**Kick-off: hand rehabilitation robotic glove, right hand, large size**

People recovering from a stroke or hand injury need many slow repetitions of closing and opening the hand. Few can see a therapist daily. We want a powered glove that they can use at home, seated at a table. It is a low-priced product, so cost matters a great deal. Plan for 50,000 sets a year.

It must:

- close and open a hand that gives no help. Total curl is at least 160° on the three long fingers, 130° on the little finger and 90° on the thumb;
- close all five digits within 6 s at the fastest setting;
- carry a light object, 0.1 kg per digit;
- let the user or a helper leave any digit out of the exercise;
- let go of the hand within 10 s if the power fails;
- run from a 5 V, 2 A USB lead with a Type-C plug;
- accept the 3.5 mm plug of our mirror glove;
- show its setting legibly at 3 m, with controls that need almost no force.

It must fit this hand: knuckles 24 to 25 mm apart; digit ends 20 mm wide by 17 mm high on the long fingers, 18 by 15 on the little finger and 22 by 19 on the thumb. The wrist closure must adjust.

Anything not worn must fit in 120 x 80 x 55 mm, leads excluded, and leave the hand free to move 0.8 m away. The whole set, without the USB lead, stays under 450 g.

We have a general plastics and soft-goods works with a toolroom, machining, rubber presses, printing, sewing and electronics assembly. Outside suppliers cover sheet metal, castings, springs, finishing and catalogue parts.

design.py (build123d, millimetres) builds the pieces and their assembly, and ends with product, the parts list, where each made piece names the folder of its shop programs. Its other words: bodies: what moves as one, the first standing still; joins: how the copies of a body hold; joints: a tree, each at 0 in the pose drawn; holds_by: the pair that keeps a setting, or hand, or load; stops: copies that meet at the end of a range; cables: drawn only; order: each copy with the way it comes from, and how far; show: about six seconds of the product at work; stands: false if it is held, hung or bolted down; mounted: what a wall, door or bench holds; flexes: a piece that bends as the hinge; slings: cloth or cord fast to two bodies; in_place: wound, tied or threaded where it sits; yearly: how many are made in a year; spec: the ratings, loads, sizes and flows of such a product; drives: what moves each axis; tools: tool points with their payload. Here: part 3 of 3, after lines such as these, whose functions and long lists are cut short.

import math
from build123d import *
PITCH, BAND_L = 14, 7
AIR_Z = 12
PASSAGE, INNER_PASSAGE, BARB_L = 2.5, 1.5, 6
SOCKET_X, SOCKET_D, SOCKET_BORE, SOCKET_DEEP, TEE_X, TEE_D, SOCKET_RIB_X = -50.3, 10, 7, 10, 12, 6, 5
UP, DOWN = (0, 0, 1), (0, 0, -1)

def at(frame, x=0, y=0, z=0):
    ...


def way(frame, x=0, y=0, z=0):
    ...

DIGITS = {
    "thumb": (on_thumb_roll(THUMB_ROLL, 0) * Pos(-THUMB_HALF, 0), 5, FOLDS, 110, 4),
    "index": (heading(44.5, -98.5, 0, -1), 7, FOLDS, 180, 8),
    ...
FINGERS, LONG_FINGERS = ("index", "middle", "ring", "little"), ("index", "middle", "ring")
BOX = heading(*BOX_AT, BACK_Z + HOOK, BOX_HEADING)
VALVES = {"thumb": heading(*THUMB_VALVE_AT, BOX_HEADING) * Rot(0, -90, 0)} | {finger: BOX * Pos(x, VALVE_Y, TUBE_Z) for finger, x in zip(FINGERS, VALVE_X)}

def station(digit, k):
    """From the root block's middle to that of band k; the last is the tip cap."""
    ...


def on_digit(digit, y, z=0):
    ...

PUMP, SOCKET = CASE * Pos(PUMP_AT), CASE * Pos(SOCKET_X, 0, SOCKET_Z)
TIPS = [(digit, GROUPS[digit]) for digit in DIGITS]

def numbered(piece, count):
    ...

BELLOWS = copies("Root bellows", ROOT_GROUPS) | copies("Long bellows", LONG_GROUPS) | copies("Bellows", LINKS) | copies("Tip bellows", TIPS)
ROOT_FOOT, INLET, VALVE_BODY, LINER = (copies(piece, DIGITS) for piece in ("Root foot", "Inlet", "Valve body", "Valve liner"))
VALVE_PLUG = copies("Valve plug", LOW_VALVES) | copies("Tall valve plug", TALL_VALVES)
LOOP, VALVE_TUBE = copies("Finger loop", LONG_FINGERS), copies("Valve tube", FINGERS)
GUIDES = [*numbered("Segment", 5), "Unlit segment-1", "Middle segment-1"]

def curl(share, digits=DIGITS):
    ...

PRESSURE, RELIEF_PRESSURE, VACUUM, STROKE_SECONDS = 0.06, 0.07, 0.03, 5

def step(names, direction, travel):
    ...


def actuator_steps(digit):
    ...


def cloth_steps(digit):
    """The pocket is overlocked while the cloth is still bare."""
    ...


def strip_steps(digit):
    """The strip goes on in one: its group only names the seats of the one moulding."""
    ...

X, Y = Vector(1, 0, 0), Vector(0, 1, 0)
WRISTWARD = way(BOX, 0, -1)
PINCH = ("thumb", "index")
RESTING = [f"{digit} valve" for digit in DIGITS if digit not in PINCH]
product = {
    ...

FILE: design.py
    "order": [
        {"put": ["Tub-1"]}, step(numbered("Foot", 4), DOWN, 5), step(["Pump pad-1", "Valve pad-1"], UP, 45),
        {"group": "air unit", "steps": [
            {"put": ["Pump head-1", "Pump motor-1"]}, step("Pump sleeve-1", -X, 35), step(["Suction tube-1", "Pressure tube-1"], -X, 10),
            step("Stretch valve-1", -X, 10), step("Valve pad-2", UP, 20), step("Bend valve-1", -X, 10),
            step(numbered("Tee tube", 2), -Y, 7), step("Air socket-1", Y, 7),
            step("Relief valve-1", UP, 5), step("Vacuum relief valve-1", X, 3.5), step("Bleed jet-1", DOWN, 5),
        ]},
        step("@air unit", UP, 45),
        {"group": "panel", "steps": [
            {"put": ["Rim-1"]}, step("Light mask-1", UP, 12), step(GUIDES, UP, 5), step("Lens-1", UP, 5),
            {"group": "circuit", "steps": [
                {"put": ["Board-1"]}, step(["USB socket-1", "Mirror jack-1", *numbered("Header", 3)], DOWN, 10), step(numbered("Touch spring", 3), UP, 10),
            ]},
            step("@circuit", DOWN, 12), step(numbered("Board screw", 2), DOWN, 10), step("Pump cushion-1", DOWN, 10),
            step(numbered("Lead plug", 3), DOWN, 10),  # on the leads of pump and valves, with the panel held over the tub
        ]},
        step("@panel", UP, 20), step(numbered("Case screw", 4), DOWN, 48), step("USB plug-1", Y, 12), step("Supply plug-1", UP, 10),
        {"group": "glove", "steps": [
            {"put": ["Wrist wrap-1"]}, step("Hook tape-1", -Y, 50), step("Back panel-1", UP, 10), {"put": ["Panel seam-1", "Wrist hem-1"], "in_place": "threaded"},
            *[one for stage in (cloth_steps, strip_steps, actuator_steps) for digit in DIGITS for one in stage(digit)],
            {"group": "valve bank", "steps": [
                {"put": ["Manifold-1"]}, step("Manifold bung-1", way(BOX, -1), 5), step("Manifold bung-2", way(BOX, 1), 5),
                step(VALVE_TUBE.values(), -WRISTWARD, 10), step([VALVE_BODY[finger] for finger in FINGERS], -WRISTWARD, 10),
                step(["Thumb loop-1", "Main hose-1"], WRISTWARD, 10), step(VALVE_BODY["thumb"], -WRISTWARD, 10),
                step("Manifold cover-1", UP, 15), step("Manifold base-1", DOWN, 10), step(numbered("Cover screw", 2), DOWN, 10), step(numbered("Box tape", 2), DOWN, 5),
                *[step(table[digit], way(VALVES[digit], 0, 0, 1), 20) for table in (LINER, VALVE_PLUG) for digit in DIGITS],
            ]},
            {"put": ["@valve bank"], "path": [WRISTWARD * (BARB_L + 0.5), (0, 0, 20)]},  # the tubes give, so the box is held clear of the wrap until its barbs are in
            {"put": ["Valve cord-1"], "in_place": "tied"},
            {"group": "plug", "steps": [{"put": ["Hose plug-1"]}, step("O-ring-1", X, 10), step("O-ring-2", X, 10)]}, step("@plug", X, 10),
        ]},
        step("@glove", -X, 16),
    ],
    "show": [
        {"light": True, "seconds": 0.3}, {"move": curl(0.85), "seconds": 1.6}, {"move": curl(0), "seconds": 1.3}, {"move": dict.fromkeys(RESTING, 90), "seconds": 0.5},
        {"move": curl(0.98, PINCH), "seconds": 1.5}, {"move": curl(0), "seconds": 1.2}, {"move": dict.fromkeys(RESTING, 0), "seconds": 0.4},
    ],
    "spec": {
        "grams": 357, "volts": 5, "watts": 10,  # the supply's rating; it draws 4 W while the hand closes
        "loads": [{"in": name, "bar": RELIEF_PRESSURE * 10} for name in (BELLOWS["index", 2], "Manifold-1")],
        "flows": [
            {"of": "air", "bar": PRESSURE * 10, "in": at(SOCKET, SOCKET_DEEP + 1), "out": at(on_digit(digit, station(digit, n) - PITCH / 2, AIR_Z)),
             "open": {f"{digit} valve": 0}, "shut": {f"{digit} valve": 90}, "bore": 2} for digit, n in TIPS
        ],
    },
    "stands": False,
    "mounted": ["Wrist wrap-1"],  # the glove is worn; the controller stands on its feet
}
